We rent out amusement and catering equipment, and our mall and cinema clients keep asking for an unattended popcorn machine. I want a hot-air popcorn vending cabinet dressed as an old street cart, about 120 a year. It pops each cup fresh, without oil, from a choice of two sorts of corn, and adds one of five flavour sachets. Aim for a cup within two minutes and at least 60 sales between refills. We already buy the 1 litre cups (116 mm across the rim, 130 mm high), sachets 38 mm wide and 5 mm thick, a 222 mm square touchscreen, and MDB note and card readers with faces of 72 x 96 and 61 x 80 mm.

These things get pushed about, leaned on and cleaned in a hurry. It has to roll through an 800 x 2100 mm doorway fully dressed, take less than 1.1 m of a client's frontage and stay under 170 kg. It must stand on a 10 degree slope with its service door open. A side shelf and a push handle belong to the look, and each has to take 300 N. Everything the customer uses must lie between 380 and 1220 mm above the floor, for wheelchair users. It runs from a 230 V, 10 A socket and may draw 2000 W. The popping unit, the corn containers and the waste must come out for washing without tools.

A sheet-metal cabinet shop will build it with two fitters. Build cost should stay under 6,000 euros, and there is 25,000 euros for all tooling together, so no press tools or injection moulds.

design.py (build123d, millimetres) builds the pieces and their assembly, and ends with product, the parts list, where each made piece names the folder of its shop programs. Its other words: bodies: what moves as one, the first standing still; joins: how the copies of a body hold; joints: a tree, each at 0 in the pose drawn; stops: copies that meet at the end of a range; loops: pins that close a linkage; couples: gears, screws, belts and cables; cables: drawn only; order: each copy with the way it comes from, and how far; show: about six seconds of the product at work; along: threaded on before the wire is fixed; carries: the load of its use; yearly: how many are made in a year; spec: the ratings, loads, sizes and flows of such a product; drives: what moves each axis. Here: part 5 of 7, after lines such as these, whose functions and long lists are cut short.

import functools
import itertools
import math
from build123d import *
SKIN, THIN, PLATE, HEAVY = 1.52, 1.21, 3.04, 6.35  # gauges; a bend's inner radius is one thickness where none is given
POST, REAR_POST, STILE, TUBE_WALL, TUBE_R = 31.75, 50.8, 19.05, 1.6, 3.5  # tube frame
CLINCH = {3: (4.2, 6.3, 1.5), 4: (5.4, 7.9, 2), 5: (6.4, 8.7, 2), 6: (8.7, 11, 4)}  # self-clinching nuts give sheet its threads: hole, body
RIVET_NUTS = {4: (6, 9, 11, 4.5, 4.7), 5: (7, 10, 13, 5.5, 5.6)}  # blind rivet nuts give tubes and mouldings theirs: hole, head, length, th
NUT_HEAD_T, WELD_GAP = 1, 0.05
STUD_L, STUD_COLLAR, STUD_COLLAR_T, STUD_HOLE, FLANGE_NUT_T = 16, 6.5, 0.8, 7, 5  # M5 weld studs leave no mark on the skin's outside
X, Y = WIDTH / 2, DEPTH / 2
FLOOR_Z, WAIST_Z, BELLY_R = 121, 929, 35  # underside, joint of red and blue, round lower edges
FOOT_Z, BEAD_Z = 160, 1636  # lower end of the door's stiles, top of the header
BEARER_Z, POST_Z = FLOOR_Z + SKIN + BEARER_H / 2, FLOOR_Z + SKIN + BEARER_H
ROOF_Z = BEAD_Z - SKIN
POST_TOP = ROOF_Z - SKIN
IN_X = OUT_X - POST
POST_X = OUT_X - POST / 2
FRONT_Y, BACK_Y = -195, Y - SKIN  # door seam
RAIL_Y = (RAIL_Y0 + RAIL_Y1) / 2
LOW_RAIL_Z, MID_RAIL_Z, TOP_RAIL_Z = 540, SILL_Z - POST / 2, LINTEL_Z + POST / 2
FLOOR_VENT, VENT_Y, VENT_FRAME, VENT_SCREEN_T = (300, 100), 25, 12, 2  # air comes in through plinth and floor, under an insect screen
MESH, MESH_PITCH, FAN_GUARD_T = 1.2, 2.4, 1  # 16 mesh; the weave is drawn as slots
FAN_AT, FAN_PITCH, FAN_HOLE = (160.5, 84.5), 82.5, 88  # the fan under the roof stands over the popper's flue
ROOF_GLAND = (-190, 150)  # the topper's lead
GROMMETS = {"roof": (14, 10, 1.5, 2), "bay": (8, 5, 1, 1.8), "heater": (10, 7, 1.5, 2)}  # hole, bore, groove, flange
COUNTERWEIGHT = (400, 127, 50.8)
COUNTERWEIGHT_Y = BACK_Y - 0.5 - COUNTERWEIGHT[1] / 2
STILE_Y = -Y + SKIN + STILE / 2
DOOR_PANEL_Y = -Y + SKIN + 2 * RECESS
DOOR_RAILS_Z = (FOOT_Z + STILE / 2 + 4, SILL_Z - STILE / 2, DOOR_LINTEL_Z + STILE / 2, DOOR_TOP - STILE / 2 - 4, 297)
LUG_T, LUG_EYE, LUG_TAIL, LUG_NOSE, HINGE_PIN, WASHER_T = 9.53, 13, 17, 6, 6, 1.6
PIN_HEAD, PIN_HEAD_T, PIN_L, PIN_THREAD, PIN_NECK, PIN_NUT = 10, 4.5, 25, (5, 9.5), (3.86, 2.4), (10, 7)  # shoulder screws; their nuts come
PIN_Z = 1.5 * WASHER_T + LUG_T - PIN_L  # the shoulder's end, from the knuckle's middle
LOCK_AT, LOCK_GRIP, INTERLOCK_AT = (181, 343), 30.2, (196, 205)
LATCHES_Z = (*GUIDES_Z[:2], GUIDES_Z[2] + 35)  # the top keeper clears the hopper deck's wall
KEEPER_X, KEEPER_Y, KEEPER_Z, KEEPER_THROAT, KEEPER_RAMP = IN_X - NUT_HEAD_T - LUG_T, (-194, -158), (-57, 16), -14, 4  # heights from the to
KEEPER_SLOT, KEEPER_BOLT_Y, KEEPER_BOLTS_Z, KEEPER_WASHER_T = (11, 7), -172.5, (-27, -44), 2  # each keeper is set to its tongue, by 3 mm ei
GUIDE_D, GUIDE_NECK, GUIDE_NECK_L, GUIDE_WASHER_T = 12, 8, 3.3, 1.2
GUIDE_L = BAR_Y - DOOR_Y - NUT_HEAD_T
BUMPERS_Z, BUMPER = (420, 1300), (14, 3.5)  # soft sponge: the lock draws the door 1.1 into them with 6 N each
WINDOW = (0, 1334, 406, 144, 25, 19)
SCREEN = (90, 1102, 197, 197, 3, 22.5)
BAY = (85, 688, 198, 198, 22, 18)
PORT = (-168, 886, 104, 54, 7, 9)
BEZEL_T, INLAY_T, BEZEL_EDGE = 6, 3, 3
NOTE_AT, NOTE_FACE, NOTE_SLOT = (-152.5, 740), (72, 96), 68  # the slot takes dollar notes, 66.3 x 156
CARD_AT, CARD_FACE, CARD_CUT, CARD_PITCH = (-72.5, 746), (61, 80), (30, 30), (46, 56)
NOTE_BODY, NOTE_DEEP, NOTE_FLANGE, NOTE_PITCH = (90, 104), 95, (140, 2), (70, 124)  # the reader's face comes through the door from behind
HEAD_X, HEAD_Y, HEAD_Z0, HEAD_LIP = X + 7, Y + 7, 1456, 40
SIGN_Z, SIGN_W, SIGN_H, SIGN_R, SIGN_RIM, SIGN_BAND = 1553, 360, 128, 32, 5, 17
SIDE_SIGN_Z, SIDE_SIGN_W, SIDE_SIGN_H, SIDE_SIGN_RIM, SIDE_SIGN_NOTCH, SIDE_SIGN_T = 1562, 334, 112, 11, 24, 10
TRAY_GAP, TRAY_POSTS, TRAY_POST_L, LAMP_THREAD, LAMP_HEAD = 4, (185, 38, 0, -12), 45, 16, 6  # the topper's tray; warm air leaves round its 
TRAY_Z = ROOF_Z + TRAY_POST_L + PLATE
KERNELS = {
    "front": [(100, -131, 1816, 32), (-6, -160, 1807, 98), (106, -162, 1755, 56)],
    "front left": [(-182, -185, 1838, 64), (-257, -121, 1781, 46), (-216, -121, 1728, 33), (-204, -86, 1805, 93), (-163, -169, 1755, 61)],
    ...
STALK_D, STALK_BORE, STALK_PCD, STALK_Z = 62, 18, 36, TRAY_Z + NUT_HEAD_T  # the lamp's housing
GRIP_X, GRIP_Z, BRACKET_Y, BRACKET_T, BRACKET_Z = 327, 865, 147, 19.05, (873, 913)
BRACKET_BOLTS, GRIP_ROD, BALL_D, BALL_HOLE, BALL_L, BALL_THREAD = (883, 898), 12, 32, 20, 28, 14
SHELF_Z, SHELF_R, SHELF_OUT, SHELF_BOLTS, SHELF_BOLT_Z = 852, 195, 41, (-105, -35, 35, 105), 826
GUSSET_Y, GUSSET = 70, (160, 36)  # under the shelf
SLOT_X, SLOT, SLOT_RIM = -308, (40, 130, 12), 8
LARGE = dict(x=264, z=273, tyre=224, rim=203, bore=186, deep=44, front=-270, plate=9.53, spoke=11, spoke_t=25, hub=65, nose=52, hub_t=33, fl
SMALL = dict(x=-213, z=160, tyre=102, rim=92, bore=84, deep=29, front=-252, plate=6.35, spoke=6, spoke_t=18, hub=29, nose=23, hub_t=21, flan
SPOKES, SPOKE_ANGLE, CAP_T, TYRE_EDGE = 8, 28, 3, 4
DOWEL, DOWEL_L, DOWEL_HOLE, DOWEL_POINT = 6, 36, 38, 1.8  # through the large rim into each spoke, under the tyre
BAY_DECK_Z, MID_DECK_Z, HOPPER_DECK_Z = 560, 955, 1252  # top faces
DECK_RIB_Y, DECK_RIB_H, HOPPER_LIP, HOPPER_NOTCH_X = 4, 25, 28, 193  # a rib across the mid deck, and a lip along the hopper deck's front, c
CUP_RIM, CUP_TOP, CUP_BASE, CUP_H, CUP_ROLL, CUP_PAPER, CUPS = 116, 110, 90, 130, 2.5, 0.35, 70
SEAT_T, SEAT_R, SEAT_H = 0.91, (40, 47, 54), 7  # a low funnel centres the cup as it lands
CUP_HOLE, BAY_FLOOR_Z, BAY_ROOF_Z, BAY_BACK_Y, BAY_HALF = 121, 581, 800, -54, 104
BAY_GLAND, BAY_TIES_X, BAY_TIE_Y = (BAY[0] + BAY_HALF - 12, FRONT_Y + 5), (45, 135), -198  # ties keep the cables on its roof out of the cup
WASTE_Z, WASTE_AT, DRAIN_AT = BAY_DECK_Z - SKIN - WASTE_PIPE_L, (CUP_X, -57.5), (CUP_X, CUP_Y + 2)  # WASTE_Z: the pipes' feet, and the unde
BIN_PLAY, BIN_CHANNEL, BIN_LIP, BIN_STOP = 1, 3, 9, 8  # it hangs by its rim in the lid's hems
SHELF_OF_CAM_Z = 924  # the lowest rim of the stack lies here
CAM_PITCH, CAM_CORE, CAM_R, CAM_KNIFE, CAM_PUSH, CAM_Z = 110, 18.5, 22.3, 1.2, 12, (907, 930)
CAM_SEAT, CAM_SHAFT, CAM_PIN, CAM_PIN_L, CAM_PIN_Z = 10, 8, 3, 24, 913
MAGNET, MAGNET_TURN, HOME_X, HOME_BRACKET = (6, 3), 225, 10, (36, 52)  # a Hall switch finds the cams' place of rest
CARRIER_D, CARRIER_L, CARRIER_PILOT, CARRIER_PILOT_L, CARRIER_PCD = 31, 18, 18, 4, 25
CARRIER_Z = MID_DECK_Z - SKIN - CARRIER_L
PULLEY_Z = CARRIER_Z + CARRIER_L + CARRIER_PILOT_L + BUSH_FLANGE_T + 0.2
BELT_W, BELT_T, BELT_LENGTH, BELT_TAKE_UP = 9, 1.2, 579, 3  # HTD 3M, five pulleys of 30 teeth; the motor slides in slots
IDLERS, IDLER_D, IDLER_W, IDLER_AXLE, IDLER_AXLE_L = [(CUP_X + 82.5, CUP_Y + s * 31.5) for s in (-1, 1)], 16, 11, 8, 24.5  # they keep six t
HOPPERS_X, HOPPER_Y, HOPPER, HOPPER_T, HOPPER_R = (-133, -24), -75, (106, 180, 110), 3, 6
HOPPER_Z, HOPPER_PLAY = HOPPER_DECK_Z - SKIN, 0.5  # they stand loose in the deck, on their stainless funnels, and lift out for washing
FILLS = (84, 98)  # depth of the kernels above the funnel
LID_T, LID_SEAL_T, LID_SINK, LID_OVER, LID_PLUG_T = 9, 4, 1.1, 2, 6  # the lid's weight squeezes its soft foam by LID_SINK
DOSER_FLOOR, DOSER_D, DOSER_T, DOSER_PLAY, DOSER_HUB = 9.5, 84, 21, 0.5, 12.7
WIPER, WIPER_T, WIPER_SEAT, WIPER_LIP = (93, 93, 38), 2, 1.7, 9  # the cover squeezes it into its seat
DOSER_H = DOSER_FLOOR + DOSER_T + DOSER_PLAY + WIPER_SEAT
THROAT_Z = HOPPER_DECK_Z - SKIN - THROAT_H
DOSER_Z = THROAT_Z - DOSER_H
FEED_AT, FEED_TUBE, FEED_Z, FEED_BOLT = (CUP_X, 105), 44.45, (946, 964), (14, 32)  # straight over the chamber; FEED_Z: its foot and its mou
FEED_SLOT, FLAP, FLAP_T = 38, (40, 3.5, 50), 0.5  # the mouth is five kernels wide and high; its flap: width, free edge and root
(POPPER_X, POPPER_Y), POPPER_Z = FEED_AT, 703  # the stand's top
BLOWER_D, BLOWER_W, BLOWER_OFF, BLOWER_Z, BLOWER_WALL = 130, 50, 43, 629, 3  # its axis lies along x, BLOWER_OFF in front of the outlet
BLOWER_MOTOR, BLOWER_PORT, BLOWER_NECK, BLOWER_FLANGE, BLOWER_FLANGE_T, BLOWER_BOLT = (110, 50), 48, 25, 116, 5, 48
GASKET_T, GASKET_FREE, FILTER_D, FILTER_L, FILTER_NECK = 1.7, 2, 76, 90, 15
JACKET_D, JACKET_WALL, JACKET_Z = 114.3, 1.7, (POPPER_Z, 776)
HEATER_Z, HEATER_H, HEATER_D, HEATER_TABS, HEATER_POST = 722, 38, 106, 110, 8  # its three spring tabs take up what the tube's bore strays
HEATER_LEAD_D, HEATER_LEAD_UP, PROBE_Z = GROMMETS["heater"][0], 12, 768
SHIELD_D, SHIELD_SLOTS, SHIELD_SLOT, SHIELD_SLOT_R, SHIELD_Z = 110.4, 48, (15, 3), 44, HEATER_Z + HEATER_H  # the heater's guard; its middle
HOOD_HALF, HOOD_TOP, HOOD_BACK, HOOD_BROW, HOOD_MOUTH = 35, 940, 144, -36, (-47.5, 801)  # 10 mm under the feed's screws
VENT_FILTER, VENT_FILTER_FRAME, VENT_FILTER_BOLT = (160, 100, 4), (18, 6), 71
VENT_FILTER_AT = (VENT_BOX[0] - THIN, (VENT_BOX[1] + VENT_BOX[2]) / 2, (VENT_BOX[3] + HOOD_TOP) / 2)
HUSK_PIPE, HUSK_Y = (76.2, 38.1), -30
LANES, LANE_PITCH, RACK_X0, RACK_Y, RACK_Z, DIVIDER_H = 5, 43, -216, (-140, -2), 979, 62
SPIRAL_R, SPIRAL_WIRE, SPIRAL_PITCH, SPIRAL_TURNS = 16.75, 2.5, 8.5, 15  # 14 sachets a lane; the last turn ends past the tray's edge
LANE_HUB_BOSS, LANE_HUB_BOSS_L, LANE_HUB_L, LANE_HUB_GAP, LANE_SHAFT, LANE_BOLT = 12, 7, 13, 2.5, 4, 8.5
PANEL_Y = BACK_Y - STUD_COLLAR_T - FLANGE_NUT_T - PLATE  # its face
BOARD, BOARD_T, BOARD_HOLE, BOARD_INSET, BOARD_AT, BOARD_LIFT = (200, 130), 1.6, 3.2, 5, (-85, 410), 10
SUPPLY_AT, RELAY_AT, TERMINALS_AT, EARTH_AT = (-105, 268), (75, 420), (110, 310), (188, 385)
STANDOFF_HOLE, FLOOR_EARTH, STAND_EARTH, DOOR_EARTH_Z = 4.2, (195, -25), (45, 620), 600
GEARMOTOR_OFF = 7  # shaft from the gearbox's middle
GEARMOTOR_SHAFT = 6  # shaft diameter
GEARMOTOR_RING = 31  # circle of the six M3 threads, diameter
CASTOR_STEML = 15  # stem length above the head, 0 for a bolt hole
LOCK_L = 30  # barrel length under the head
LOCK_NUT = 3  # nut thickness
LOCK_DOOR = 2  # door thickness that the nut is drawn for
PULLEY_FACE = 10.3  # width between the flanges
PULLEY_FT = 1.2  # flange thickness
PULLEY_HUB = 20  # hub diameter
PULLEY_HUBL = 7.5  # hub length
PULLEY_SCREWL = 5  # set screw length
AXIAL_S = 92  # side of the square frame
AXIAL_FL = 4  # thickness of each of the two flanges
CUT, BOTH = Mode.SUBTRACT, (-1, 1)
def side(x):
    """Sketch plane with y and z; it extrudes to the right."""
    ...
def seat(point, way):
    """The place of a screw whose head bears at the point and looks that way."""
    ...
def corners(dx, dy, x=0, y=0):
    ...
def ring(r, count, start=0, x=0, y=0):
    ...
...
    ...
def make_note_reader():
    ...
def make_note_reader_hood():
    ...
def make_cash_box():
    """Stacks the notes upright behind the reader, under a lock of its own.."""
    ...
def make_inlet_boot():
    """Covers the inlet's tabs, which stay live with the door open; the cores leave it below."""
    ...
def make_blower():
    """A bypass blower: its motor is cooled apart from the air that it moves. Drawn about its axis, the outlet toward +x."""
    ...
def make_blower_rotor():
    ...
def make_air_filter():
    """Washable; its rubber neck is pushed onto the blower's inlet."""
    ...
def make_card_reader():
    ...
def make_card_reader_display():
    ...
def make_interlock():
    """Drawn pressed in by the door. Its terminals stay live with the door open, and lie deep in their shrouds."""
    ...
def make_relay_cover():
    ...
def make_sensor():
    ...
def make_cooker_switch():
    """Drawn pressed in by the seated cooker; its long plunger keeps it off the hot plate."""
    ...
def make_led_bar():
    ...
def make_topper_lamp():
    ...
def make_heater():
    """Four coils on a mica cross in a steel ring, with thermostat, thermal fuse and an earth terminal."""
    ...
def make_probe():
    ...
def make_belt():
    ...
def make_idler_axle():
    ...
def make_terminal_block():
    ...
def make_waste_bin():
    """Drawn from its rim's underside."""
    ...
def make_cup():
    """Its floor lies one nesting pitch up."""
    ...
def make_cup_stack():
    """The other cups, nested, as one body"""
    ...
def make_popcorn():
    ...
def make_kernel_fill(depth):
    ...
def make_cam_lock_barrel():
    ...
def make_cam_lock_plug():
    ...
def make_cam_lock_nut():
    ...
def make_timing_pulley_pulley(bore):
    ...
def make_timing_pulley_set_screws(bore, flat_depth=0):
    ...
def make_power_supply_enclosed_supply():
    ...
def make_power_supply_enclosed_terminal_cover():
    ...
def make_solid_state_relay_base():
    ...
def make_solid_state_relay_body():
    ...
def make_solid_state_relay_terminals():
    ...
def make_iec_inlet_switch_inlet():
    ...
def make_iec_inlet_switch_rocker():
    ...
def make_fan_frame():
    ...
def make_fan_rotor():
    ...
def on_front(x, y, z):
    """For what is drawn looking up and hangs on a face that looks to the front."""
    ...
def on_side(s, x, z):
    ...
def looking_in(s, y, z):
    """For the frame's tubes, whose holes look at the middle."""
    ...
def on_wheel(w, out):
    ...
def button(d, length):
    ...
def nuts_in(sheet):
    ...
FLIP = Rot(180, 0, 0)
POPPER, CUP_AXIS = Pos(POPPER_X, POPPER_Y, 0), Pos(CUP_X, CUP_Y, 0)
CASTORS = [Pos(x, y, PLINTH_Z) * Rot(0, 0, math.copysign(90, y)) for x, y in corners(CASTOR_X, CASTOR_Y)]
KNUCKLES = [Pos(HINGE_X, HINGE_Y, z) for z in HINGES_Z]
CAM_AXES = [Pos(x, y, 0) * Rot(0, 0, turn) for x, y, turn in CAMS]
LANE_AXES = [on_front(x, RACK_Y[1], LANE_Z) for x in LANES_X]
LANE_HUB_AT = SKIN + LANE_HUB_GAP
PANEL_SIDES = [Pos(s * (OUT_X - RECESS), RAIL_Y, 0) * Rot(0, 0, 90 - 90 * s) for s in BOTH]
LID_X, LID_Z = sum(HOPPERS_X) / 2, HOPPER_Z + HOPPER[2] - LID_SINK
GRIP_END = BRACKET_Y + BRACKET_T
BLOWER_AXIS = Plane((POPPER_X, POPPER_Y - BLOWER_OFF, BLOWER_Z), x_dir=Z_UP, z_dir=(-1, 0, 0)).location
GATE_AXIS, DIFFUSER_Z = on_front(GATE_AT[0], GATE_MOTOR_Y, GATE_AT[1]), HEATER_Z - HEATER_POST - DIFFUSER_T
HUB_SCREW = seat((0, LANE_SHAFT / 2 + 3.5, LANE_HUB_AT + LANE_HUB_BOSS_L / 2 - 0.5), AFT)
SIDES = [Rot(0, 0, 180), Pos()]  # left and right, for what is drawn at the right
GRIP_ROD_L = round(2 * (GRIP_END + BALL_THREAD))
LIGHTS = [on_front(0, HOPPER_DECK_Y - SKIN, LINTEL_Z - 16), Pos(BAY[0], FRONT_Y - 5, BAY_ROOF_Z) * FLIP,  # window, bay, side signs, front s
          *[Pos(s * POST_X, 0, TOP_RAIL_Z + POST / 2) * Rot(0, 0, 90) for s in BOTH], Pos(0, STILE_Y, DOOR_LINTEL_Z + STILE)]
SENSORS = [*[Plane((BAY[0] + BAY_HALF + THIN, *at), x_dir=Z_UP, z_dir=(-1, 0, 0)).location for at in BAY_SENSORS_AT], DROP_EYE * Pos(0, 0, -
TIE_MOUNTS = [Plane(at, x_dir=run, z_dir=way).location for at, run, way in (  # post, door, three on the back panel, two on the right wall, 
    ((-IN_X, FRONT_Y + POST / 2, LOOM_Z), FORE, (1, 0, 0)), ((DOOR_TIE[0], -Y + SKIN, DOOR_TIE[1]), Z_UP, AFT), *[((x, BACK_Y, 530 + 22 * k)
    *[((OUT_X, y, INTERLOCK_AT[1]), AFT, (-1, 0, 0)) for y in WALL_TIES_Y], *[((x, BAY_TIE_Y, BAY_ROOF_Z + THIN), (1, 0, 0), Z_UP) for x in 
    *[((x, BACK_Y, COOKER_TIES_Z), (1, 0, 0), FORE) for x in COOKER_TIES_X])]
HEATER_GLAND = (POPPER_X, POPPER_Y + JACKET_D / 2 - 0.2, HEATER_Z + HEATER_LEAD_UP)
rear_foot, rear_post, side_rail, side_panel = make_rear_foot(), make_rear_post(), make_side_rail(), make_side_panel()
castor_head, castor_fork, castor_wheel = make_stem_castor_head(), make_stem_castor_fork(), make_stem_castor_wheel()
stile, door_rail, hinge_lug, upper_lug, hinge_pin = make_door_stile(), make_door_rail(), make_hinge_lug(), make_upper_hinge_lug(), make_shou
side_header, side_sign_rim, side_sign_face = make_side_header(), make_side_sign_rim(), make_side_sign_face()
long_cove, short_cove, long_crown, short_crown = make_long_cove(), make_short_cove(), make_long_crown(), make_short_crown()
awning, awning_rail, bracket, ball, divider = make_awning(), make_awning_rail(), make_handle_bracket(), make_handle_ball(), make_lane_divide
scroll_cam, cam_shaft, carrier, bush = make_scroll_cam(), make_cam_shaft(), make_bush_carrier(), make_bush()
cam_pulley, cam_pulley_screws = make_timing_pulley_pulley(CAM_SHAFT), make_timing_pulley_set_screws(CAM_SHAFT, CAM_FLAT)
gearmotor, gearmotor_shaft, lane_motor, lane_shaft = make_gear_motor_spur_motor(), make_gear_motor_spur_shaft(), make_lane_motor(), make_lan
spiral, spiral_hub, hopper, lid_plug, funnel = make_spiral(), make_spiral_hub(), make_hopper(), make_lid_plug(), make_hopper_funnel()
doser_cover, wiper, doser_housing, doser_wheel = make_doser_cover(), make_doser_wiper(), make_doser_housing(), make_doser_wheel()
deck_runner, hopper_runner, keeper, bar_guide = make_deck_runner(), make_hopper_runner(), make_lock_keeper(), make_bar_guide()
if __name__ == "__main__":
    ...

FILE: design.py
    shutter, shutter_frame, idler_axle, idler = make_shutter(), make_shutter_frame(), make_idler_axle(), make_sleeve(IDLER_D, IDLER_AXLE + 0.06, 0, IDLER_W)
    lamp, led_bar, sensor, spacer, tag, stud, flange_nut = make_topper_lamp(), make_led_bar(), make_sensor(), make_spacer(), make_ring_terminal(8, TAG_T), make_weld_stud(), make_flange_nut()
    fan_nut, castor_nut, supply_washer, guide_nut = make_nut(4), make_nut(10), make_sleeve(7, 3.2, 0, 0.5), make_rivet_nut(5)
    gusset, doser_hub, tie_mount, rope_eye, hatch_screw = make_shelf_gusset(), make_doser_hub(), make_tie_mount(), make_ring_terminal(9, 2 * TAG_T), make_thumb_screw(8, 0)
    dowel, clinch_nut = make_rod(DOWEL - 0.1, -DOWEL_L - 0.5, -0.5), {d: make_clinch_nut(d) for d in CLINCH}
    washer, guide_washer, keeper_washer = make_sleeve(12, 6.4, 0, WASHER_T), make_sleeve(15, 5.3, 0, GUIDE_WASHER_T), make_sleeve(15, 5.3, 0, KEEPER_WASHER_T)
    foot, thumb_screw = make_rod(BUMPER[0], -BUMPER[1], 0), make_thumb_screw(16, 6)
    rivet_nut, standoff, cam_pin, hinge_nut = make_rivet_nut(4), make_sleeve(STANDOFF_HOLE, 3, 0, BOARD_LIFT), make_spring_pin(), make_security_nut()
    exhaust_filter = make_mesh_screen(VENT_FILTER[:2], VENT_FILTER_FRAME, VENT_FILTER[2], [(s * VENT_FILTER_BOLT, 0) for s in BOTH])

    assembly = Compound(children=[
        Pos() * make_base_plate(),  # Base plate-1
        *[place * Pos(0, 0, HEAVY) * castor_nut for place in CASTORS],  # Castor nut
        Pos() * make_plinth(),  # Plinth-1
        *[place * clinch_nut[6] for place in nuts_in("Plinth-1")],  # Plinth nut
        *[place * castor_head for place in CASTORS],  # Castor head
        *[place * castor_fork for place in CASTORS],  # Castor fork
        *[place * castor_wheel for place in CASTORS],  # Castor wheel
        INLET * make_iec_inlet_switch_inlet(),  # Mains inlet-1
        INLET * make_iec_inlet_switch_rocker(),  # Mains switch rocker-1
        INLET * make_inlet_boot(),  # Inlet boot-1
        *[place * make_screw("ISO10642", 3, 8) for place in INLET_SCREWS],  # Inlet screw
        *[place * button(6, 10) for place in PLINTH_SCREWS],  # Plinth screw
        Pos(0, COUNTERWEIGHT_Y, FLOOR_Z + SKIN + COUNTERWEIGHT[2] / 2) * make_counterweight(),  # Counterweight-1
        *[place * make_screw("ISO4762", 6, 60) for place in COUNTERWEIGHT_SCREWS],  # Counterweight screw

        Pos() * make_lower_shell(),  # Lower shell-1
        *[place * clinch_nut[4] for place in nuts_in("Lower shell-1")],  # Floor nut
        Pos(0, VENT_Y, FLOOR_Z + SKIN) * make_mesh_screen(VENT_SCREEN, [VENT_FRAME] * 2, VENT_SCREEN_T, VENT_SCREEN_HOLES),  # Insect screen-1
        *[place * button(4, 8) for place in VENT_SCREEN_SCREWS],  # Insect screen screw
        Pos() * make_shelf_backing(),  # Shelf backing-1
        Pos() * make_handle_backing(),  # Handle backing-1
        Pos(0, FRONT_Y + POST / 2, BEARER_Z) * make_front_sill(),  # Front sill-1
        SILL_NUT * rivet_nut,  # Sill rivet nut-1
        *[Pos(0, BACK_Y - REAR_POST / 2, BEARER_Z) * turn * rear_foot for turn in SIDES],  # Rear foot
        Pos(-POST_X, FRONT_Y + POST / 2, POST_Z) * make_front_post(),  # Front post-1
        Pos(POST_X, FRONT_Y + POST / 2, POST_Z) * make_lock_post(),  # Lock post-1
        *[looking_in(s, BACK_Y - REAR_POST / 2, POST_Z) * rear_post for s in BOTH],  # Rear post
        *[looking_in(s, RAIL_Y, z) * side_rail for z in (LOW_RAIL_Z, MID_RAIL_Z) for s in BOTH],  # Side rail
        *[looking_in(s, RAIL_Y, TOP_RAIL_Z) * side_rail for s in BOTH],  # Top rail
        *[Pos(0, 0, z - SKIN) * turn * deck_runner for z in (BAY_DECK_Z, MID_DECK_Z) for turn in SIDES],  # Deck runner
        *[Pos(0, 0, HOPPER_DECK_Z - SKIN) * turn * hopper_runner for turn in SIDES],  # Hopper runner
        *[place * side_panel for place in PANEL_SIDES],  # Side panel
        Pos() * make_back_panel(),  # Back panel-1
        Pos() * make_upper_back_panel(),  # Upper back panel-1
        *[place * clinch_nut[3] for place in nuts_in("Back panel-1")],  # Inlet nut
        *[place * stud for place in TRAY_STUDS + NOTE_STUDS],  # Weld stud
        Pos() * make_roof(),  # Roof-1
        *[place * clinch_nut[4] for place in nuts_in("Roof-1")],  # Roof nut
        *[Pos(0, 0, z) * keeper for z in LATCHES_Z],  # Lock keeper
        *[place * guide_nut for place in KEEPER_SEATS],  # Keeper rivet nut
        *[place * Pos(0, 0, IN_X - KEEPER_X) * keeper_washer for place in KEEPER_SEATS],  # Keeper washer
        *[place * Pos(0, 0, IN_X - KEEPER_X + KEEPER_WASHER_T) * button(5, 25) for place in KEEPER_SEATS],  # Keeper screw with thread lock
        Pos() * make_interlock_bracket(),  # Interlock bracket-1
        *[place * turn * Pos(0, 0, WASHER_T / 2) * hinge_lug for turn in (FLIP, Pos()) for place in KNUCKLES[:2]],  # Hinge lug
        *[KNUCKLES[2] * turn * Pos(0, 0, WASHER_T / 2) * upper_lug for turn in (FLIP, Pos())],  # Upper hinge lug
        *[place * Pos(0, 0, z) * washer for z in (-WASHER_T / 2, WASHER_T / 2 + LUG_T, PIN_Z) for place in KNUCKLES],  # Hinge washer
        *[place * Pos(0, 0, PIN_Z) * hinge_pin for place in KNUCKLES],  # Hinge pin
        *[place * Pos(0, 0, PIN_Z) * FLIP * hinge_nut for place in KNUCKLES],  # Hinge nut with thread lock
        *[seat((POST_X, FRONT_Y, z), AFT) * foot for z in BUMPERS_Z],  # Door bumper
        *[place * rope_eye for place in CHECK_EYES],  # Check rope eye
        CHECK_SCREWS[0] * button(4, 12),  # Floor check screw with thread lock-1
        CHECK_SCREWS[1] * button(4, 12),  # Door check screw with thread lock-1
        on_front(INTERLOCK_AT[0], -Y + LOCK_GRIP, INTERLOCK_AT[1]) * make_interlock(),  # Door interlock-1
        *[place * button(3, 8) for place in INTERLOCK_SCREWS],  # Interlock screw

        Pos() * make_door_skin(),  # Door skin-1
        *[looking_in(s, STILE_Y, FOOT_Z) * stile for s in BOTH],  # Door stile
        *[Pos(0, STILE_Y, z) * door_rail for z in DOOR_RAILS_Z],  # Door rail
        *[place * rivet_nut for place in DOOR_NUTS],  # Door rivet nut
        Pos() * make_front_panel(),  # Front panel-1
        *[place * clinch_nut[4] for place in nuts_in("Front panel-1")],  # Front panel nut
        Pos() * make_front_header(),  # Front header-1
        on_front(WINDOW[0], DOOR_PANEL_Y, WINDOW[1]) * make_window_bezel(),  # Window bezel-1
        on_front(WINDOW[0], DOOR_PANEL_Y - BEZEL_T, WINDOW[1]) * make_window_inlay(),  # Window inlay-1
        on_front(WINDOW[0], DOOR_PANEL_Y + SKIN + INLAY_T, WINDOW[1]) * make_window_pane(),  # Window pane-1
        on_front(SCREEN[0], DOOR_PANEL_Y, SCREEN[1]) * make_screen_bezel(),  # Screen bezel-1
        on_front(SCREEN[0], DOOR_PANEL_Y - BEZEL_T, SCREEN[1]) * make_screen_inlay(),  # Screen inlay-1
        on_front(BAY[0], -Y, BAY[1]) * make_bay_bezel(),  # Bay bezel-1
        on_front(BAY[0], -Y - BEZEL_T, BAY[1]) * make_bay_inlay(),  # Bay inlay-1
        on_front(PORT[0], -Y, PORT[1]) * make_port_bezel(),  # Port bezel-1
        on_front(PORT[0], -Y - BEZEL_T, PORT[1]) * make_port_inlay(),  # Port inlay-1
        Pos() * make_front_border(),  # Front border-1
        on_front(0, -HEAD_Y, SIGN_Z) * make_sign_rim(),  # Sign rim-1
        on_front(0, -HEAD_Y, SIGN_Z) * make_sign_face(),  # Sign face-1
        on_front(0, -HEAD_Y - BEZEL_T, SIGN_Z) * make_sign_band(),  # Sign band-1
        on_front(SCREEN[0], DOOR_PANEL_Y + SKIN, SCREEN[1]) * make_touchscreen(),  # Touchscreen-1
        *[place * button(4, 6) for place in SCREEN_SCREWS],  # Screen screw with locking patch
        on_front(NOTE_AT[0], -Y, NOTE_AT[1]) * make_note_reader(),  # Note reader-1
        on_front(NOTE_AT[0], -Y, NOTE_AT[1]) * make_note_reader_hood(),  # Note reader hood-1
        on_front(NOTE_AT[0], -Y, NOTE_AT[1]) * make_cash_box(),  # Cash box-1
        on_front(CARD_AT[0], -Y, CARD_AT[1]) * make_card_reader(),  # Card reader-1
        on_front(CARD_AT[0], -Y, CARD_AT[1]) * make_card_reader_display(),  # Card reader display-1
        *[place * button(4, 6) for place in READER_SCREWS],  # Reader screw
        *[place * Pos(0, 0, NOTE_FLANGE[1]) * flange_nut for place in NOTE_STUDS],  # Note reader nut
        *[place * button(4, 8) for place in CASH_SCREWS],  # Cash box screw
        on_front(LOCK_AT[0], -Y, LOCK_AT[1]) * make_cam_lock_barrel(),  # Lock barrel-1
        on_front(LOCK_AT[0], -Y, LOCK_AT[1]) * make_cam_lock_plug(),  # Lock plug-1
        on_front(LOCK_AT[0], -Y + SKIN - LOCK_DOOR, LOCK_AT[1]) * make_cam_lock_nut(),  # Lock nut-1
        Pos() * make_lock_bar(),  # Lock bar-1
        *[place * guide_nut for place in GUIDE_SEATS],  # Guide rivet nut
        *[place * Pos(0, 0, NUT_HEAD_T) * bar_guide for place in GUIDE_SEATS],  # Bar guide
        *[place * Pos(0, 0, NUT_HEAD_T + GUIDE_L + GUIDE_NECK_L) * guide_washer for place in GUIDE_SEATS],  # Guide washer
        *[place * Pos(0, 0, NUT_HEAD_T + GUIDE_L + GUIDE_NECK_L + GUIDE_WASHER_T) * button(5, 30) for place in GUIDE_SEATS],  # Guide screw with thread lock

        on_wheel(LARGE, 0) * make_large_wheel_plate(),  # Large wheel plate-1
        on_wheel(LARGE, LARGE["plate"]) * make_large_spokes(),  # Large spokes-1
        on_wheel(LARGE, -LARGE["front"] - LARGE["deep"] - Y) * make_large_rim(),  # Large rim-1
        *[on_wheel(LARGE, LARGE["plate"]) * place * dowel for place in dowel_seats(0)],  # Spoke dowel
        on_wheel(LARGE, -LARGE["front"] - LARGE["deep"] - Y) * make_large_tyre(),  # Large tyre-1
        on_wheel(LARGE, LARGE["plate"] + LARGE["spoke_t"]) * make_large_hub(),  # Large hub-1
        on_wheel(LARGE, LARGE["plate"] + LARGE["spoke_t"] + LARGE["seat"]) * make_screw("ISO4762", LARGE["bolt"], LARGE["bolt_l"]),  # Large wheel bolt with thread lock-1
        on_wheel(LARGE, LARGE["plate"] + LARGE["spoke_t"] + LARGE["hub_t"] - CAP_T) * make_large_hub_cap(),  # Large hub cap-1
        on_wheel(SMALL, 0) * make_small_wheel_plate(),  # Small wheel plate-1
        on_wheel(SMALL, SMALL["plate"]) * make_small_spokes(),  # Small spokes-1
        on_wheel(SMALL, -SMALL["front"] - SMALL["deep"] - Y) * make_small_rim(),  # Small rim-1
        on_wheel(SMALL, -SMALL["front"] - SMALL["deep"] - Y) * make_small_tyre(),  # Small tyre-1
        on_wheel(SMALL, SMALL["plate"] + SMALL["spoke_t"]) * make_small_hub(),  # Small hub-1
        on_wheel(SMALL, SMALL["plate"] + SMALL["spoke_t"] + SMALL["seat"]) * make_screw("ISO4762", SMALL["bolt"], SMALL["bolt_l"]),  # Small wheel bolt with thread lock-1
        on_wheel(SMALL, SMALL["plate"] + SMALL["spoke_t"] + SMALL["hub_t"] - CAP_T) * make_small_hub_cap(),  # Small hub cap-1

        Rot(0, 0, 180) * make_rear_header(),  # Rear header-1
        Pos() * side_header,  # Right header-1
        Rot(0, 0, 180) * side_header,  # Left header-1
        *[on_side(s, HEAD_X, SIDE_SIGN_Z) * side_sign_rim for s in BOTH],  # Side sign rim
        on_side(1, HEAD_X, SIDE_SIGN_Z) * side_sign_face,  # Right sign face-1
        on_side(-1, HEAD_X, SIDE_SIGN_Z) * side_sign_face,  # Left sign face-1
        Pos() * make_cornice_bead(),  # Cornice bead-1
        *[place * button(4, 14) for place in CORNICE_SCREWS],  # Cornice screw
        *[Rot(0, 0, turn) * Pos(0, HEAD_Y, 0) * long_cove for turn in (0, 180)],  # Long cove
        *[Rot(0, 0, turn) * Pos(0, HEAD_X, 0) * short_cove for turn in (90, 270)],  # Short cove
        *[Rot(0, 0, turn) * Pos(0, HEAD_Y, 0) * long_crown for turn in (0, 180)],  # Long crown
        *[Rot(0, 0, turn) * Pos(0, HEAD_X, 0) * short_crown for turn in (90, 270)],  # Short crown
        Pos() * make_topper_tray(),  # Topper tray-1
        *[place * clinch_nut[4] for place in nuts_in("Topper tray-1")],  # Topper tray nut
        *[seat((x, y, TRAY_Z - PLATE), Z_DOWN) * spacer for x, y in corners(*TRAY_POSTS)],  # Tray spacer
        *[place * button(4, 8) for place in TRAY_SCREWS],  # Tray screw
        *[Pos(x, y, TRAY_Z - PLATE) * lamp for x, y in STALKS],  # Topper lamp
        Pos(*STALKS[0], STALK_Z) * make_front_kernel(),  # Front kernel-1
        Pos(*STALKS[1], STALK_Z) * make_front_left_kernel(),  # Front left kernel-1
        Pos(*STALKS[2], STALK_Z) * make_front_right_kernel(),  # Front right kernel-1
        Pos(*STALKS[3], STALK_Z) * make_top_right_kernel(),  # Top right kernel-1
        Pos(*STALKS[4], STALK_Z) * make_top_left_kernel(),  # Top left kernel-1
        Pos(*STALKS[5], STALK_Z) * make_rear_left_kernel(),  # Rear left kernel-1
        Pos(*STALKS[6], STALK_Z) * make_rear_right_kernel(),  # Rear right kernel-1
        *[place * Pos(0, 0, -PLATE - NUT_HEAD_T) * rivet_nut for place in TOPPER_SCREWS],  # Kernel rivet nut
        *[place * button(4, 16) for place in TOPPER_SCREWS],  # Topper screw
        Pos(*ROOF_GLAND, ROOF_Z) * make_grommet(*GROMMETS["roof"]),  # Roof grommet-1
        Pos(*FAN_AT, POST_TOP) * FLIP * make_fan_frame(),  # Cabinet fan-1
        Pos(*FAN_AT, POST_TOP) * FLIP * make_fan_rotor(),  # Cabinet fan rotor-1
        Pos(*FAN_AT, ROOF_Z) * make_mesh_screen([AXIAL_S] * 2, (2, 9), FAN_GUARD_T, FAN_HOLES),  # Fan guard-1
        *[place * button(4, 12) for place in FAN_SCREWS],  # Fan screw
        *[place * Pos(0, 0, -FAN_GUARD_T - SKIN - AXIAL_FL) * FLIP * fan_nut for place in FAN_SCREWS],  # Fan nut
        *[place * led_bar for place in LIGHTS],  # LED bar

        *[place * awning for place in PANEL_SIDES],  # Awning
        *[place * awning_rail for place in PANEL_SIDES],  # Awning rail
        *[place * button(4, 8) for place in AWNING_BOLTS],  # Awning screw
        on_side(1, X, 0) * make_right_border(),  # Right border-1
        on_side(-1, X, 0) * make_left_border(),  # Left border-1
        *[Pos(0, s * (BRACKET_Y + BRACKET_T / 2), 0) * bracket for s in BOTH],  # Handle bracket
        *[place * button(6, 20) for place in HANDLE_SCREWS],  # Handle screw
        on_front(GRIP_X, 0, GRIP_Z) * make_handle_rope(),  # Handle rope-1
        on_front(GRIP_X, -GRIP_ROD_L / 2, GRIP_Z) * make_rod(GRIP_ROD, -GRIP_ROD_L, 0),  # Handle rod-1
        *[seat((GRIP_X, s * GRIP_END, GRIP_Z), (0, s, 0)) * ball for s in BOTH],  # Handle ball
        Pos() * make_shelf(),  # Shelf-1
        *[place * clinch_nut[5] for place in nuts_in("Shelf-1")],  # Shelf nut
        *[Pos(0, s * GUSSET_Y, 0) * gusset for s in BOTH],  # Shelf gusset
        Pos() * make_shelf_valance(),  # Shelf valance-1
        Pos(SLOT_X, 0, SHELF_Z) * make_slot_rim(),  # Slot rim-1
        *[place * button(5, 14) for place in SHELF_SCREWS],  # Shelf screw
        Pos(-X - NUT_HEAD_T, 0, 0) * make_litter_bin(),  # Litter bin-1
        *[place * Pos(0, 0, -SKIN - NUT_HEAD_T) * rivet_nut for place in LITTER_SCREWS],  # Bin rivet nut
        *[place * thumb_screw for place in LITTER_SCREWS],  # Bin thumb screw

        Pos() * make_bay_deck(),  # Bay deck-1
        *[place * clinch_nut[4] for place in nuts_in("Bay deck-1")],  # Bay deck nut
        *[place * clinch_nut[5] for place in DECK_NUTS["Bay deck-1"][2]],  # Bay runner nut

        *[place * button(5, 8) for place in BAY_DECK_SCREWS],  # Bay deck screw
        Pos(*DRAIN_AT, WASTE_Z) * make_waste_pipe(),  # Waste pipe-1
        Pos() * make_bin_lid(),  # Bin lid-1
        Pos(*WASTE_AT, WASTE_Z - BIN_CHANNEL) * make_waste_bin(),  # Waste bin-1
        Pos() * make_bay_liner(),  # Bay liner-1
        Pos() * make_bay_apron(),  # Bay apron-1
        Pos() * make_bay_roof(),  # Bay roof-1
        Pos(*BAY_GLAND, BAY_ROOF_Z + THIN - 0.1) * make_grommet(*GROMMETS["bay"]),  # Bay grommet-1
        Pos() * make_bay_floor(),  # Bay floor-1
        CUP_AXIS * Pos(0, 0, BAY_FLOOR_Z) * make_cup_seat(),  # Cup seat-1
        *[place * button(4, 6) for place in LINER_SCREWS],  # Liner screw
        *[place * sensor for place in SENSORS],  # Optical sensor
        *[place * button(3, 6) for place in BAY_SENSOR_SCREWS + DROP_SENSOR_SCREWS + HOME_SCREWS + COOKER_SWITCH_SCREWS],  # Sensor screw
        Pos(POPPER_X, HUSK_Y, 0) * make_husk_pipe(),  # Husk pipe-1
        Pos() * make_gate_bracket(),  # Gate bracket-1
        GATE_AXIS * lane_motor,  # Gate motor-1
        GATE_AXIS * lane_shaft,  # Gate motor shaft-1
        *[place * button(3, 6) for place in GATE_SCREWS],  # Gate motor screw with thread lock
        GATE_AXIS * Pos(0, 0, LANE_HUB_AT) * spiral_hub,  # Gate hub-1
        GATE_AXIS * HUB_SCREW * make_set_screw(3, 4),  # Gate set screw with thread lock-1
        Pos() * make_gate(),  # Gate-1

        POPPER * make_popper_stand(),  # Popper stand-1
        *[place * clinch_nut[4] for place in nuts_in("Popper stand-1")],  # Stand nut
        *[place * button(4, 6) for place in STAND_SCREWS],  # Stand screw
        BLOWER_AXIS * make_blower(),  # Blower-1
        BLOWER_AXIS * make_blower_rotor(),  # Blower rotor-1
        POPPER * Pos(0, 0, POPPER_Z - SKIN - GASKET_T) * make_blower_gasket(),  # Blower gasket-1
        *[place * button(4, 10) for place in BLOWER_SCREWS],  # Blower screw with thread lock
        BLOWER_AXIS * Pos(0, 0, BLOWER_W / 2 + BLOWER_NECK - FILTER_NECK) * make_air_filter(),  # Air filter-1
        POPPER * make_air_jacket(),  # Air jacket-1
        POPPER * make_cooker_switch_bracket(),  # Cooker switch bracket-1
        COOKER_SWITCH_AT * make_cooker_switch(),  # Cooker switch-1
        POPPER * Pos(0, 0, HEATER_Z) * make_heater(),  # Heater-1
        *[place * button(3, 6) for place in HEATER_SCREWS],  # Heater screw
        POPPER * Pos(0, 0, SHIELD_Z) * make_heater_guard(),  # Heater guard-1
        POPPER * Pos(0, 0, SHIELD_Z + THIN) * button(4, 6),  # Heater guard screw with thread lock-1
        seat(HEATER_GLAND, AFT) * make_grommet(*GROMMETS["heater"]),  # Heater grommet-1
        POPPER * seat((0, -JACKET_D / 2, PROBE_Z), FORE) * make_probe(),  # Temperature probe-1
        POPPER * Pos(0, 0, DIFFUSER_Z) * make_diffuser(),  # Diffuser-1
        POPPER * seat((0, 0, DIFFUSER_Z), Z_DOWN) * button(4, 6),  # Diffuser screw with thread lock-1
        POPPER * make_jacket_flange(),  # Jacket flange-1
        *[place * clinch_nut[4] for place in nuts_in("Jacket flange-1")],  # Cooker nut
        POPPER * make_cooker_plate(),  # Cooker plate-1
        *[place * hatch_screw for place in COOKER_SCREWS],  # Cooker screw
        POPPER * make_chamber(),  # Chamber-1
        POPPER * make_popcorn_chute(),  # Popcorn chute-1
        POPPER * make_hood(),  # Hood-1
        POPPER * make_hood_side(),  # Hood side-1
        *[place * clinch_nut[4] for place in nuts_in("Hood side-1")],  # Hood nut
        POPPER * make_hood_screen(),  # Hood screen-1
        POPPER * make_hood_lid(),  # Hood lid-1
        *[place * hatch_screw for place in LID_SCREWS],  # Hood lid screw

        Pos() * make_mid_deck(),  # Mid deck-1
        *[place * clinch_nut[4] for place in nuts_in("Mid deck-1")],  # Mid deck nut
        *[place * clinch_nut[5] for place in DECK_NUTS["Mid deck-1"][2]],  # Mid runner nut
        *[place * button(5, 8) for place in MID_DECK_SCREWS],  # Mid deck screw
        Pos(0, DECK_RIB_Y, MID_DECK_Z) * make_deck_rib(),  # Deck rib-1
        Pos() * make_canopy(),  # Canopy-1
        Pos() * make_vent_box(),  # Vent box-1
        *[place * clinch_nut[4] for place in nuts_in("Vent box-1")],  # Filter nut
        Plane(VENT_FILTER_AT, x_dir=AFT, z_dir=(-1, 0, 0)).location * exhaust_filter,  # Exhaust filter-1
        *[place * hatch_screw for place in VENT_FILTER_SCREWS],  # Filter screw
        Pos(*FAN_AT, MID_DECK_Z) * make_flue(),  # Flue-1
        Pos() * make_home_bracket(),  # Home bracket-1
        side(HOME_X).location * Pos(HOME_Y, CAM_PIN_Z) * sensor,  # Home switch-1
        CAM_AXES[1] * Pos(0, 0, CAM_Z[0]) * magnet_seat() * Pos(0, 0, -0.5) * make_rod(MAGNET[0], -MAGNET[1], 0),  # Home magnet-1
        *[axis * Pos(0, 0, CARRIER_Z) * carrier for axis in CAM_AXES],  # Bush carrier
        *[axis * place * bush for place in (Pos(0, 0, CARRIER_Z) * FLIP, Pos(0, 0, CARRIER_Z + CARRIER_L + CARRIER_PILOT_L)) for axis in CAM_AXES],  # Bush
        *[place * button(3, 8) for place in CARRIER_SCREWS],  # Carrier screw
        *[axis * Pos(0, 0, CAM_Z[0]) * cam_shaft for axis in CAM_AXES],  # Cam shaft
        *[axis * Pos(0, 0, CAM_Z[0]) * scroll_cam for axis in CAM_AXES],  # Scroll cam
        *[axis * on_front(0, -CAM_PIN_L / 2, CAM_PIN_Z) * Rot(0, 0, 90) * cam_pin for axis in CAM_AXES],  # Cam pin
        *[axis * Pos(0, 0, PULLEY_Z) * Rot(0, 0, 90) * cam_pulley for axis in CAM_AXES],  # Cam pulley
        *[axis * Pos(0, 0, PULLEY_Z) * Rot(0, 0, 90) * cam_pulley_screws for axis in CAM_AXES],  # Cam pulley screws
        SEPARATOR * Pos(0, 0, MID_DECK_Z - SKIN) * gearmotor,  # Separator motor-1
        SEPARATOR * Pos(0, 0, MID_DECK_Z - SKIN) * gearmotor_shaft,  # Separator motor shaft-1
        *[place * button(3, 4) for place in SEPARATOR_SCREWS],  # Separator motor screw with thread lock
        SEPARATOR * Pos(0, 0, PULLEY_Z) * make_timing_pulley_pulley(GEARMOTOR_SHAFT),  # Motor pulley-1
        SEPARATOR * Pos(0, 0, PULLEY_Z) * make_timing_pulley_set_screws(GEARMOTOR_SHAFT),  # Motor pulley screws-1
        Pos(0, 0, PULLEY_Z + PULLEY_HUBL + PULLEY_FT + (PULLEY_FACE - BELT_W) / 2) * make_belt(),  # Belt-1
        *[Pos(x, y, MID_DECK_Z) * idler_axle for x, y in IDLERS],  # Idler axle
        *[Pos(x, y, MID_DECK_Z + IDLER_AXLE_L - IDLER_W - 0.5) * idler for x, y in IDLERS],  # Idler
        *[place * button(5, 30) for place in IDLER_SCREWS],  # Idler screw with thread lock
        CUP_AXIS * make_cup_magazine(),  # Cup magazine-1
        *[place * button(4, 6) for place in MAGAZINE_SCREWS],  # Magazine screw

        Pos() * make_sachet_tray(),  # Sachet tray-1
        *[place * clinch_nut[4] for place in nuts_in("Sachet tray-1")],  # Sachet tray nut
        Pos() * make_lane_motor_plate(),  # Lane motor plate-1
        *[Pos(RACK_X0 + k * LANE_PITCH, 0, 0) * divider for k in range(LANES + 1)],  # Lane divider
        Pos() * make_pocket_back(),  # Pocket back-1
        Pos() * make_sachet_chute(),  # Sachet chute-1
        Pos() * make_pocket_front(),  # Pocket front-1
        Pos() * make_pocket_baffle(),  # Pocket baffle-1
        *[place * button(4, 6) for place in RACK_SCREWS],  # Rack screw
        *[axis * lane_motor for axis in LANE_AXES],  # Lane motor
        *[axis * lane_shaft for axis in LANE_AXES],  # Lane motor shaft
        *[place * button(3, 6) for place in LANE_SCREWS],  # Lane motor screw with thread lock
        *[axis * Pos(0, 0, LANE_HUB_AT) * spiral_hub for axis in LANE_AXES],  # Spiral hub
        *[axis * Pos(0, 0, LANE_HUB_AT + LANE_HUB_BOSS_L + SPIRAL_WIRE / 2) * spiral for axis in LANE_AXES],  # Spiral
        *[axis * HUB_SCREW * make_set_screw(3, 4) for axis in LANE_AXES],  # Spiral set screw with thread lock

        Pos() * make_kernel_chute(),  # Kernel chute-1
        Pos(*FEED_AT, FEED_Z[0]) * make_feed_tube(),  # Feed tube-1
        Pos(*FEED_AT, HOOD_TOP) * make_feed_sleeve(),  # Feed sleeve-1
        FEED_MOUTH.location * make_feed_cap(),  # Feed cap-1
        FEED_MOUTH.location * Pos(0, 0, -FLAP_T) * make_feed_flap(),  # Feed flap-1
        Pos(*FEED_AT, MID_DECK_Z) * make_feed_flange(),  # Feed flange-1
        *[place * button(4, 6) for place in FEED_SCREWS],  # Feed screw
        Pos() * make_hopper_deck(),  # Hopper deck-1
        *[place * clinch_nut[4] for place in nuts_in("Hopper deck-1")],  # Hopper deck nut
        *[place * clinch_nut[5] for place in DECK_NUTS["Hopper deck-1"][2]],  # Hopper runner nut
        *[place * button(5, 8) for place in HOPPER_DECK_SCREWS],  # Hopper deck screw
        *[Pos(x, HOPPER_Y, THROAT_Z + PLATE + SKIN) * funnel for x in HOPPERS_X],  # Hopper funnel
        *[Pos(x, y, THROAT_Z + PLATE) * shutter_frame for x, y in DOSERS],  # Shutter frame
        *[Pos(x, y, THROAT_Z + PLATE) * shutter for x, y in DOSERS],  # Shutter
        *[place * button(4, 6) for place in THROAT_SCREWS],  # Funnel screw
        *[Pos(x, y, THROAT_Z) * doser_cover for x, y in DOSERS],  # Doser cover
        *[place * clinch_nut[4] for place in nuts_in("Doser cover-1")],  # Doser A nut
        *[place * clinch_nut[4] for place in nuts_in("Doser cover-2")],  # Doser B nut
        *[Pos(x, y, DOSER_Z + DOSER_H - WIPER_SEAT) * wiper for x, y in DOSERS],  # Doser wiper
        *[Pos(x, y, DOSER_Z) * doser_housing for x, y in DOSERS],  # Doser housing
        *[Pos(x, y, DOSER_Z + DOSER_FLOOR + DOSER_PLAY / 2) * doser_wheel for x, y in DOSERS],  # Doser wheel
        *[Pos(x, y, DOSER_Z + DOSER_FLOOR + DOSER_PLAY / 2) * doser_hub for x, y in DOSERS],  # Doser hub
        *[Pos(x, y, DOSER_Z) * gearmotor for x, y in DOSERS],  # Doser motor
        *[Pos(x, y, DOSER_Z) * gearmotor_shaft for x, y in DOSERS],  # Doser motor shaft
        *[place * make_screw("ISO10642", 3, 12) for place in DOSER_MOTOR_SCREWS],  # Doser motor screw with thread lock
        *[place * button(4, 40) for place in DOSER_SCREWS],  # Doser screw with thread lock
        *[Pos(x, HOPPER_Y, HOPPER_Z) * hopper for x in HOPPERS_X],  # Hopper
        Pos(LID_X, HOPPER_Y, LID_Z) * make_lid_seal(),  # Lid seal-1
        Pos(LID_X, HOPPER_Y, LID_Z + LID_SEAL_T) * make_hopper_lid(),  # Hopper lid-1
        *[Pos(x, HOPPER_Y, LID_Z + LID_SEAL_T - LID_PLUG_T) * lid_plug for x in HOPPERS_X],  # Lid plug
        Pos() * make_hatch_cover(),  # Hatch cover-1
        *[place * hatch_screw for place in HATCH_SCREWS],  # Hatch screw

        Pos() * make_electrical_tray(),  # Electrical tray-1
        *[place * clinch_nut[4] for place in nuts_in("Electrical tray-1")],  # Electrical tray nut
        *[place * Pos(0, 0, STUD_COLLAR_T + FLANGE_NUT_T) * FLIP * flange_nut for place in TRAY_STUDS],  # Tray backing nut
        *[place * Pos(0, 0, BACK_Y - PANEL_Y) * flange_nut for place in TRAY_STUDS],  # Tray fixing nut
        *[place * standoff for place in BOARD_POSTS],  # Board standoff
        on_front(BOARD_AT[0], BOARD_Y, BOARD_AT[1]) * make_controller_board(),  # Controller board-1
        *[place * button(3, 6) for place in BOARD_SCREWS],  # Board screw
        on_front(SUPPLY_AT[0], PANEL_Y, SUPPLY_AT[1]) * make_power_supply_enclosed_supply(),  # Power supply-1
        on_front(SUPPLY_AT[0], PANEL_Y, SUPPLY_AT[1]) * make_power_supply_enclosed_terminal_cover(),  # Power supply cover-1
        *[place * supply_washer for place in SUPPLY_SCREWS],  # Supply washer
        *[place * Pos(0, 0, 0.5) * button(3, 5) for place in SUPPLY_SCREWS],  # Supply screw
        on_front(RELAY_AT[0], PANEL_Y, RELAY_AT[1]) * Rot(0, 0, 180) * make_solid_state_relay_base(),  # Relay base-1
        on_front(RELAY_AT[0], PANEL_Y, RELAY_AT[1]) * Rot(0, 0, 180) * make_solid_state_relay_body(),  # Relay body-1
        on_front(RELAY_AT[0], PANEL_Y, RELAY_AT[1]) * Rot(0, 0, 180) * make_solid_state_relay_terminals(),  # Relay terminals-1
        *[place * button(4, 8) for place in RELAY_SCREWS],  # Relay screw
        on_front(RELAY_AT[0], PANEL_Y, RELAY_AT[1]) * make_relay_cover(),  # Relay cover-1
        on_front(TERMINALS_AT[0], PANEL_Y, TERMINALS_AT[1]) * make_terminal_block(),  # Terminal block-1
        *[place * button(4, 10) for place in TERMINAL_SCREWS],  # Terminal block screw
        *[place * tag for place in EARTH_TAGS],  # Earth terminal
        *[place * button(4, 6) for place in EARTH_SCREWS[:3]],  # Earth screw
        EARTH_SCREWS[3] * button(4, 12),  # Door earth screw-1
        *[place * tie_mount for place in TIE_MOUNTS],  # Cable tie mount
        *[seat((x, PANEL_Y, z), FORE) * spacer for x, z in GUARD_HOLES],  # Guard spacer
        Pos() * make_electrical_guard(),  # Electrical guard-1
        *[place * button(4, 8) for place in GUARD_SCREWS],  # Guard screw

        CUP_AXIS * Pos(0, 0, SHELF_OF_CAM_Z + CUP_ROLL - CUP_H) * make_cup_stack(),  # Cup stack-1
        CUP_AXIS * Pos(0, 0, BAY_FLOOR_Z + SEAT_T) * make_cup(),  # Cup-1
        CUP_AXIS * Pos(0, 0, BAY_FLOOR_Z + SEAT_T) * make_popcorn(),  # Popcorn-1
        Pos(HOPPERS_X[0], HOPPER_Y, HOPPER_Z) * make_kernel_fill(FILLS[0]),  # Butterfly corn-1
        Pos(HOPPERS_X[1], HOPPER_Y, HOPPER_Z) * make_kernel_fill(FILLS[1]),  # Mushroom corn-1
    ])


# ---------------------------------------------------------------- Pieces
RED, GOLD, BLUE, WHITE, BLACK = "#b8282e", "#a8802c", "#c9d9d9", "#f4f4f2", "#141414"
STEEL, TUBE, STAINLESS, ALU_SHEET, ALU = "steel DC01", "mild steel S235", "stainless steel 304", "aluminium 5052-H32", "aluminium 6061-T6"
MADE = [  # material, finish, pieces
    (STEEL, f"{RED} paint", "Lower shell, Back panel, Upper back panel, Roof, Door skin, Interlock bracket, Left header, Shelf, Shelf gusset, Sachet chute, Pocket back, Pocket front, Pocket baffle, Sachet tray, Lane motor plate, Lane divider"),
    (TUBE, f"{RED} paint", "Hinge lug, Large wheel plate, Small wheel plate, Shelf backing, Handle backing, Counterweight, Lock keeper"),
    (STEEL, f"{BLUE} paint", "Side panel, Front panel"),
    (STEEL, f"{WHITE} paint", "Front header, Rear header, Right header, Shelf valance, Hopper deck, Hatch cover, Cup magazine"),
    (STEEL, f"{GOLD} paint", "Plinth, Deck runner, Hopper runner"),
    (TUBE, f"{GOLD} paint", "Base plate, Front sill, Rear foot, Front post, Lock post, Rear post, Side rail, Top rail, Door stile, Door rail, Upper hinge lug"),
    (STAINLESS, "stainless steel", "Bay deck, Waste pipe, Bin lid, Bay liner, Bay apron, Bay roof, Bay floor, Cup seat, Kernel chute, Feed tube, Feed cap, Feed flange, Popper stand, Cooker switch bracket, Air jacket, Jacket flange, Cooker plate, "
     "Chamber, Diffuser, Heater guard, Popcorn chute, Hood, Hood side, Hood screen, Hood lid, Vent box, Canopy, Flue, Husk pipe, Gate, Gate bracket, Mid deck, Deck rib, Home bracket, Spiral, Spiral hub, Gate hub, Cam shaft, "
     "Lock bar, Hopper funnel, Doser cover, Doser hub, Shutter, Shutter frame"),
    ("brass C360", "brass", "Bar guide"),
    (ALU_SHEET, f"{RED} paint", "Awning, Topper tray"),
    (ALU, f"{RED} paint", "Awning rail"),
    (ALU_SHEET, "aluminium", "Electrical tray"),
    (ALU, "aluminium", "Bush carrier"),
    (ALU, f"{GOLD} paint", "Cornice bead, Handle bracket, Handle ball, Large hub, Small hub"),
    ("aluminium 6063-T6", f"{RED} paint", "Long cove, Short cove"),
    ("aluminium 6063-T6", f"{GOLD} paint", "Long crown, Short crown"),
    ("acrylic", f"{GOLD} plastic", "Window bezel, Screen bezel, Bay bezel, Port bezel, Front border, Right border, Left border, Sign rim, Side sign rim, Slot rim"),
    ("acrylic", f"{WHITE} plastic", "Window inlay, Bay inlay, Port inlay, Sign face, Left sign face, Hopper lid, Lid plug"),
    ("acrylic", f"{RED} plastic", "Screen inlay, Sign band, Right sign face"),
    ("acrylic", f"{BLACK} plastic", "Large hub cap, Small hub cap"),
    ("acrylic", "clear", "Window pane, Hopper"),
    ("PC", "clear", "Electrical guard"),
    ("plywood", f"{BLACK} paint", "Large tyre, Small tyre"),
    ("plywood", f"{GOLD} paint", "Large rim, Small rim"),
    ("plywood", f"{WHITE} paint", "Large spokes, Small spokes"),
    ("HDPE", "#e8dcb8 plastic", ", ".join(f"{name.capitalize()} kernel" for name in KERNELS)),
    ("PA12", f"{GOLD} paint", "Handle rope"),
    ("HDPE", f"{RED} plastic", "Litter bin"),
    ("PA12", "white plastic", "Scroll cam"),
    ("acetal (POM)", "white plastic", "Doser housing, Doser wheel"),
    ("silicone", "#b5533c rubber", "Doser wiper, Blower gasket, Feed flap"),
    ("foam", "black rubber", "Lid seal"),
    ("FR4", "green plastic", "Controller board"),
]
FOLDERS = {"Top rail": "side_rail", "Gate hub": "spiral_hub", "Right header": "side_header", "Left header": "side_header", "Right sign face": "side_sign_face", "Left sign face": "side_sign_face"}
STAINLESS_PIECES = next(names for material, _, names in MADE if material == STAINLESS).split(", ")
HARD_NUTS = {name: d for sheet, (name, d, _) in ALL_NUTS if sheet.rpartition("-")[0] in STAINLESS_PIECES}  # 304 is too hard for plain clinch nuts

STANDARD = {  # A2: stainless, where food or its air passes
    "ISO7380 M3x4": "Separator motor screw with thread lock", "ISO7380 M3x5": "Supply screw", "ISO7380 M3x6": "Lane motor screw with thread lock, Gate motor screw with thread lock, Board screw", "ISO7380 M3x6 A2": "Sensor screw, Heater screw",
    "ISO7380 M3x8": "Interlock screw, Carrier screw", "ISO10642 M3x8": "Inlet screw", "ISO10642 M3x12 A2": "Doser motor screw with thread lock",
    "ISO7380 M4x6": "Screen screw with locking patch, Reader screw, Rack screw, Earth screw, Funnel screw",
    "ISO7380 M4x6 A2": "Diffuser screw with thread lock, Heater guard screw with thread lock, Liner screw, Stand screw, Magazine screw, Feed screw",
    "ISO7380 M4x8": "Awning screw, Cash box screw, Tray screw, Relay screw, Guard screw, Insect screen screw",
    "ISO7380 M4x10": "Blower screw with thread lock, Terminal block screw", "ISO7380 M4x12": "Fan screw, Door earth screw, Floor check screw with thread lock, Door check screw with thread lock", "ISO7380 M4x14": "Cornice screw",
    "ISO7380 M4x16": "Topper screw", "ISO7380 M4x40 A2": "Doser screw with thread lock", "ISO4032 M4": "Fan nut", "ISO7089 M3": "Supply washer",
    "ISO7380 M5x14": "Shelf screw", "ISO7380 M5x8": "Hopper deck screw", "ISO7380 M5x8 A2": "Bay deck screw, Mid deck screw", "ISO7380 M5x25": "Keeper screw with thread lock",
    "ISO7380 M5x30": "Guide screw with thread lock, Idler screw with thread lock", "ISO7380 M6x10": "Plinth screw", "ISO7380 M6x20": "Handle screw",
    "ISO4762 M6x60": "Counterweight screw", "ISO4762 M10x50": "Large wheel bolt with thread lock", "ISO4762 M6x30": "Small wheel bolt with thread lock",
    "ISO4026 M3x4": "Spiral set screw with thread lock, Gate set screw with thread lock",
    f"ROD M12x{GRIP_ROD_L}": "Handle rod",  # class 8.8; the balls on it, and the castors' stems, are set with thread lock
    "NYLON M6": "Hinge washer",
    "ISO4032 M10": "Castor nut",  # unplated, for welding
    "STANDOFF M3x10": "Board standoff", **{f"CLINCH M{d}": ", ".join(name for _, (name, size, _) in ALL_NUTS if size == d and name not in HARD_NUTS) for d in CLINCH},
}
PITCH = {3: 0.5, 4: 0.7, 5: 0.8, 10: 1.5, 16: 1, 19: 1}


def thread(d, start, end, male=False):
    return {"male": male, "d": d, "pitch": PITCH[d], "from": list(start), "to": list(end)}


def tapped(d, points, z0, z1):
    return [thread(d, (x, y, z0), (x, y, z1)) for x, y in points]


def unit(bought, *parts):
    """Each part: name, material, finish, grams, and its threads if it has any."""
    return {name: {"bought": bought, "material": material, "finish": finish, "grams": grams, **({"threads": more[0]} if more else {})} for name, material, finish, grams, *more in parts}


def gearmotor_unit(name, rating):
    return unit(f"gear motor 37 mm, 12 V, {rating}, encoder", (name, "steel", "zinc steel", 175, tapped(3, ring(GEARMOTOR_RING / 2, 6, 30, 0, -GEARMOTOR_OFF), 0, -3)), (f"{name} shaft", "steel", "steel", 7))


def pulley_unit(name, bore):
    def radial(to, male):
        return [thread(4, (a * bore / 2, b * bore / 2, PULLEY_HUBL / 2), (a * to, b * to, PULLEY_HUBL / 2), male) for a, b in ((1, 0), (0, 1))]
    return unit(f"timing pulley HTD 3M, 30 teeth, 9 mm belt, bore {bore}", (name, "aluminium 6061", "aluminium", 24.3, radial(PULLEY_HUB / 2, False)),
                (f"{name} screws", "steel 45H", "black steel", 0.8, radial(bore / 2 + PULLEY_SCREWL, True)))


def rivet_nut_unit(name, d, grams):
    _, _, length, threaded, _ = RIVET_NUTS[d]
    return unit(f"blind rivet nut M{d}, flat head, sheet 0.5-3, steel", (name, "zinc steel", "zinc steel", grams, tapped(d, [(0, 0)], NUT_HEAD_T - length + threaded, NUT_HEAD_T - length)))


def hard_nut_unit(name, d):
    return unit(f"self-clinching nut M{d} for stainless sheet to 90 HRB, hardened A286", (name, "stainless steel A286", "stainless steel", 0.7, tapped(d, [(0, 0)], CLINCH[d][2], -0.9)))


SPACER = ("brass", "nickel", 14, [thread(4, (0, 0, 0), (0, 0, -6), True), thread(4, (0, 0, TRAY_POST_L), (0, 0, TRAY_POST_L - 10))])
UNITS = {
    **unit("swivel castor with brake, 55 x 25 mm polyurethane wheel, M10 x 15 stem, 100 kg", ("Castor head", "steel", "zinc steel", 50, [thread(10, (0, 0, 0), (0, 0, CASTOR_STEML), True)]),
           ("Castor fork", "steel", "black steel", 96), ("Castor wheel", "polyurethane on nylon", "dark grey plastic", 52)),
    **unit("IEC appliance inlet with switch and fuse, C14, 10 A, screwed, with a latch for a locking plug", ("Mains inlet", "pa6", "black plastic", 28), ("Mains switch rocker", "pc", "red plastic", 1.5)),
    **unit("insulating boot for a switched C14 inlet, push-on, V0", ("Inlet boot", "rubber", "black rubber", 14)),
    **unit(f"weld stud ISO 13918 PT M5 x {STUD_L}", ("Weld stud", "steel", "zinc steel", 2.5, [thread(5, (0, 0, STUD_COLLAR_T), (0, 0, STUD_L), True)])),
    **unit("serrated flange nut DIN 6923 M5", *[(name, "steel", "zinc steel", 1.8, tapped(5, [(0, 0)], 0, FLANGE_NUT_T)) for name in ("Tray backing nut", "Tray fixing nut", "Note reader nut")]),
    **unit("large washer ISO 7093 M5", ("Guide washer", "steel", "zinc steel", 1.4)), **unit("thick washer DIN 7349 M5", ("Keeper washer", "steel", "zinc steel", 2.4)),
    **{name: piece for nut, d in HARD_NUTS.items() for name, piece in hard_nut_unit(nut, d).items()},
    **unit(f"shoulder screw {HINGE_PIN} x {PIN_L}, M5, ISO 7379, A2", ("Hinge pin", STAINLESS, "stainless steel", 9.3, [thread(5, (0, 0, -PIN_NECK[1]), (0, 0, -PIN_THREAD[1]), True)])),
    **unit("three-groove security nut M5, A2", ("Hinge nut with thread lock", STAINLESS, "stainless steel", 2, tapped(5, [(0, 0)], 0, PIN_NUT[1]))),
    **unit(f"self-adhesive soft EPDM sponge pad {BUMPER[0]} x {BUMPER[1]}", ("Door bumper", "foam", "black rubber", 0.15)),
    **unit("framed insect screen 324 x 124, stainless 16 mesh", ("Insect screen", STAINLESS, "stainless steel", 110)),
    **unit("fan guard 92 mm, stainless 16 mesh", ("Fan guard", STAINLESS, "stainless steel", 20)),
    **unit("washable mesh filter 160 x 100 x 4, stainless, 0.5 mm", ("Exhaust filter", STAINLESS, "stainless steel", 70)),
    **unit("food-grade silicone sleeve 52 x 1, 12 long, 230 C", ("Feed sleeve", "silicone", "#b5533c rubber", 2.5)),
    **unit(f"fluted beech dowel {DOWEL} x {DOWEL_L}", ("Spoke dowel", "beech", "beech", 0.7)),
    **unit("door interlock switch, two poles, 250 V 16 A, plunger, pull to test, shrouded terminals", ("Door interlock", "pa6", "black plastic", 30, tapped(3, [(0, -15), (0, 15)], 0, -7))),
    **unit("cam lock 19 x 30, crank cam with a pin for a locking bar, 2 keys, keyed alike", ("Lock barrel", "zinc die-cast", f"{RED} paint", 28.9, [thread(19, (0, 0, 0), (0, 0, -LOCK_L), True)]),
           ("Lock plug", "zinc die-cast, with a zinc steel cam", f"{RED} paint", 34.1), ("Lock nut", "zinc steel", "zinc steel", 3.2, [thread(19, (0, 0, -LOCK_DOOR), (0, 0, -LOCK_DOOR - LOCK_NUT))])),
    **unit("square touch panel computer with modem and speaker, 12 V 15 W", ("Touchscreen", "glass and aluminium", "#3c0a14 plastic", 1150)),
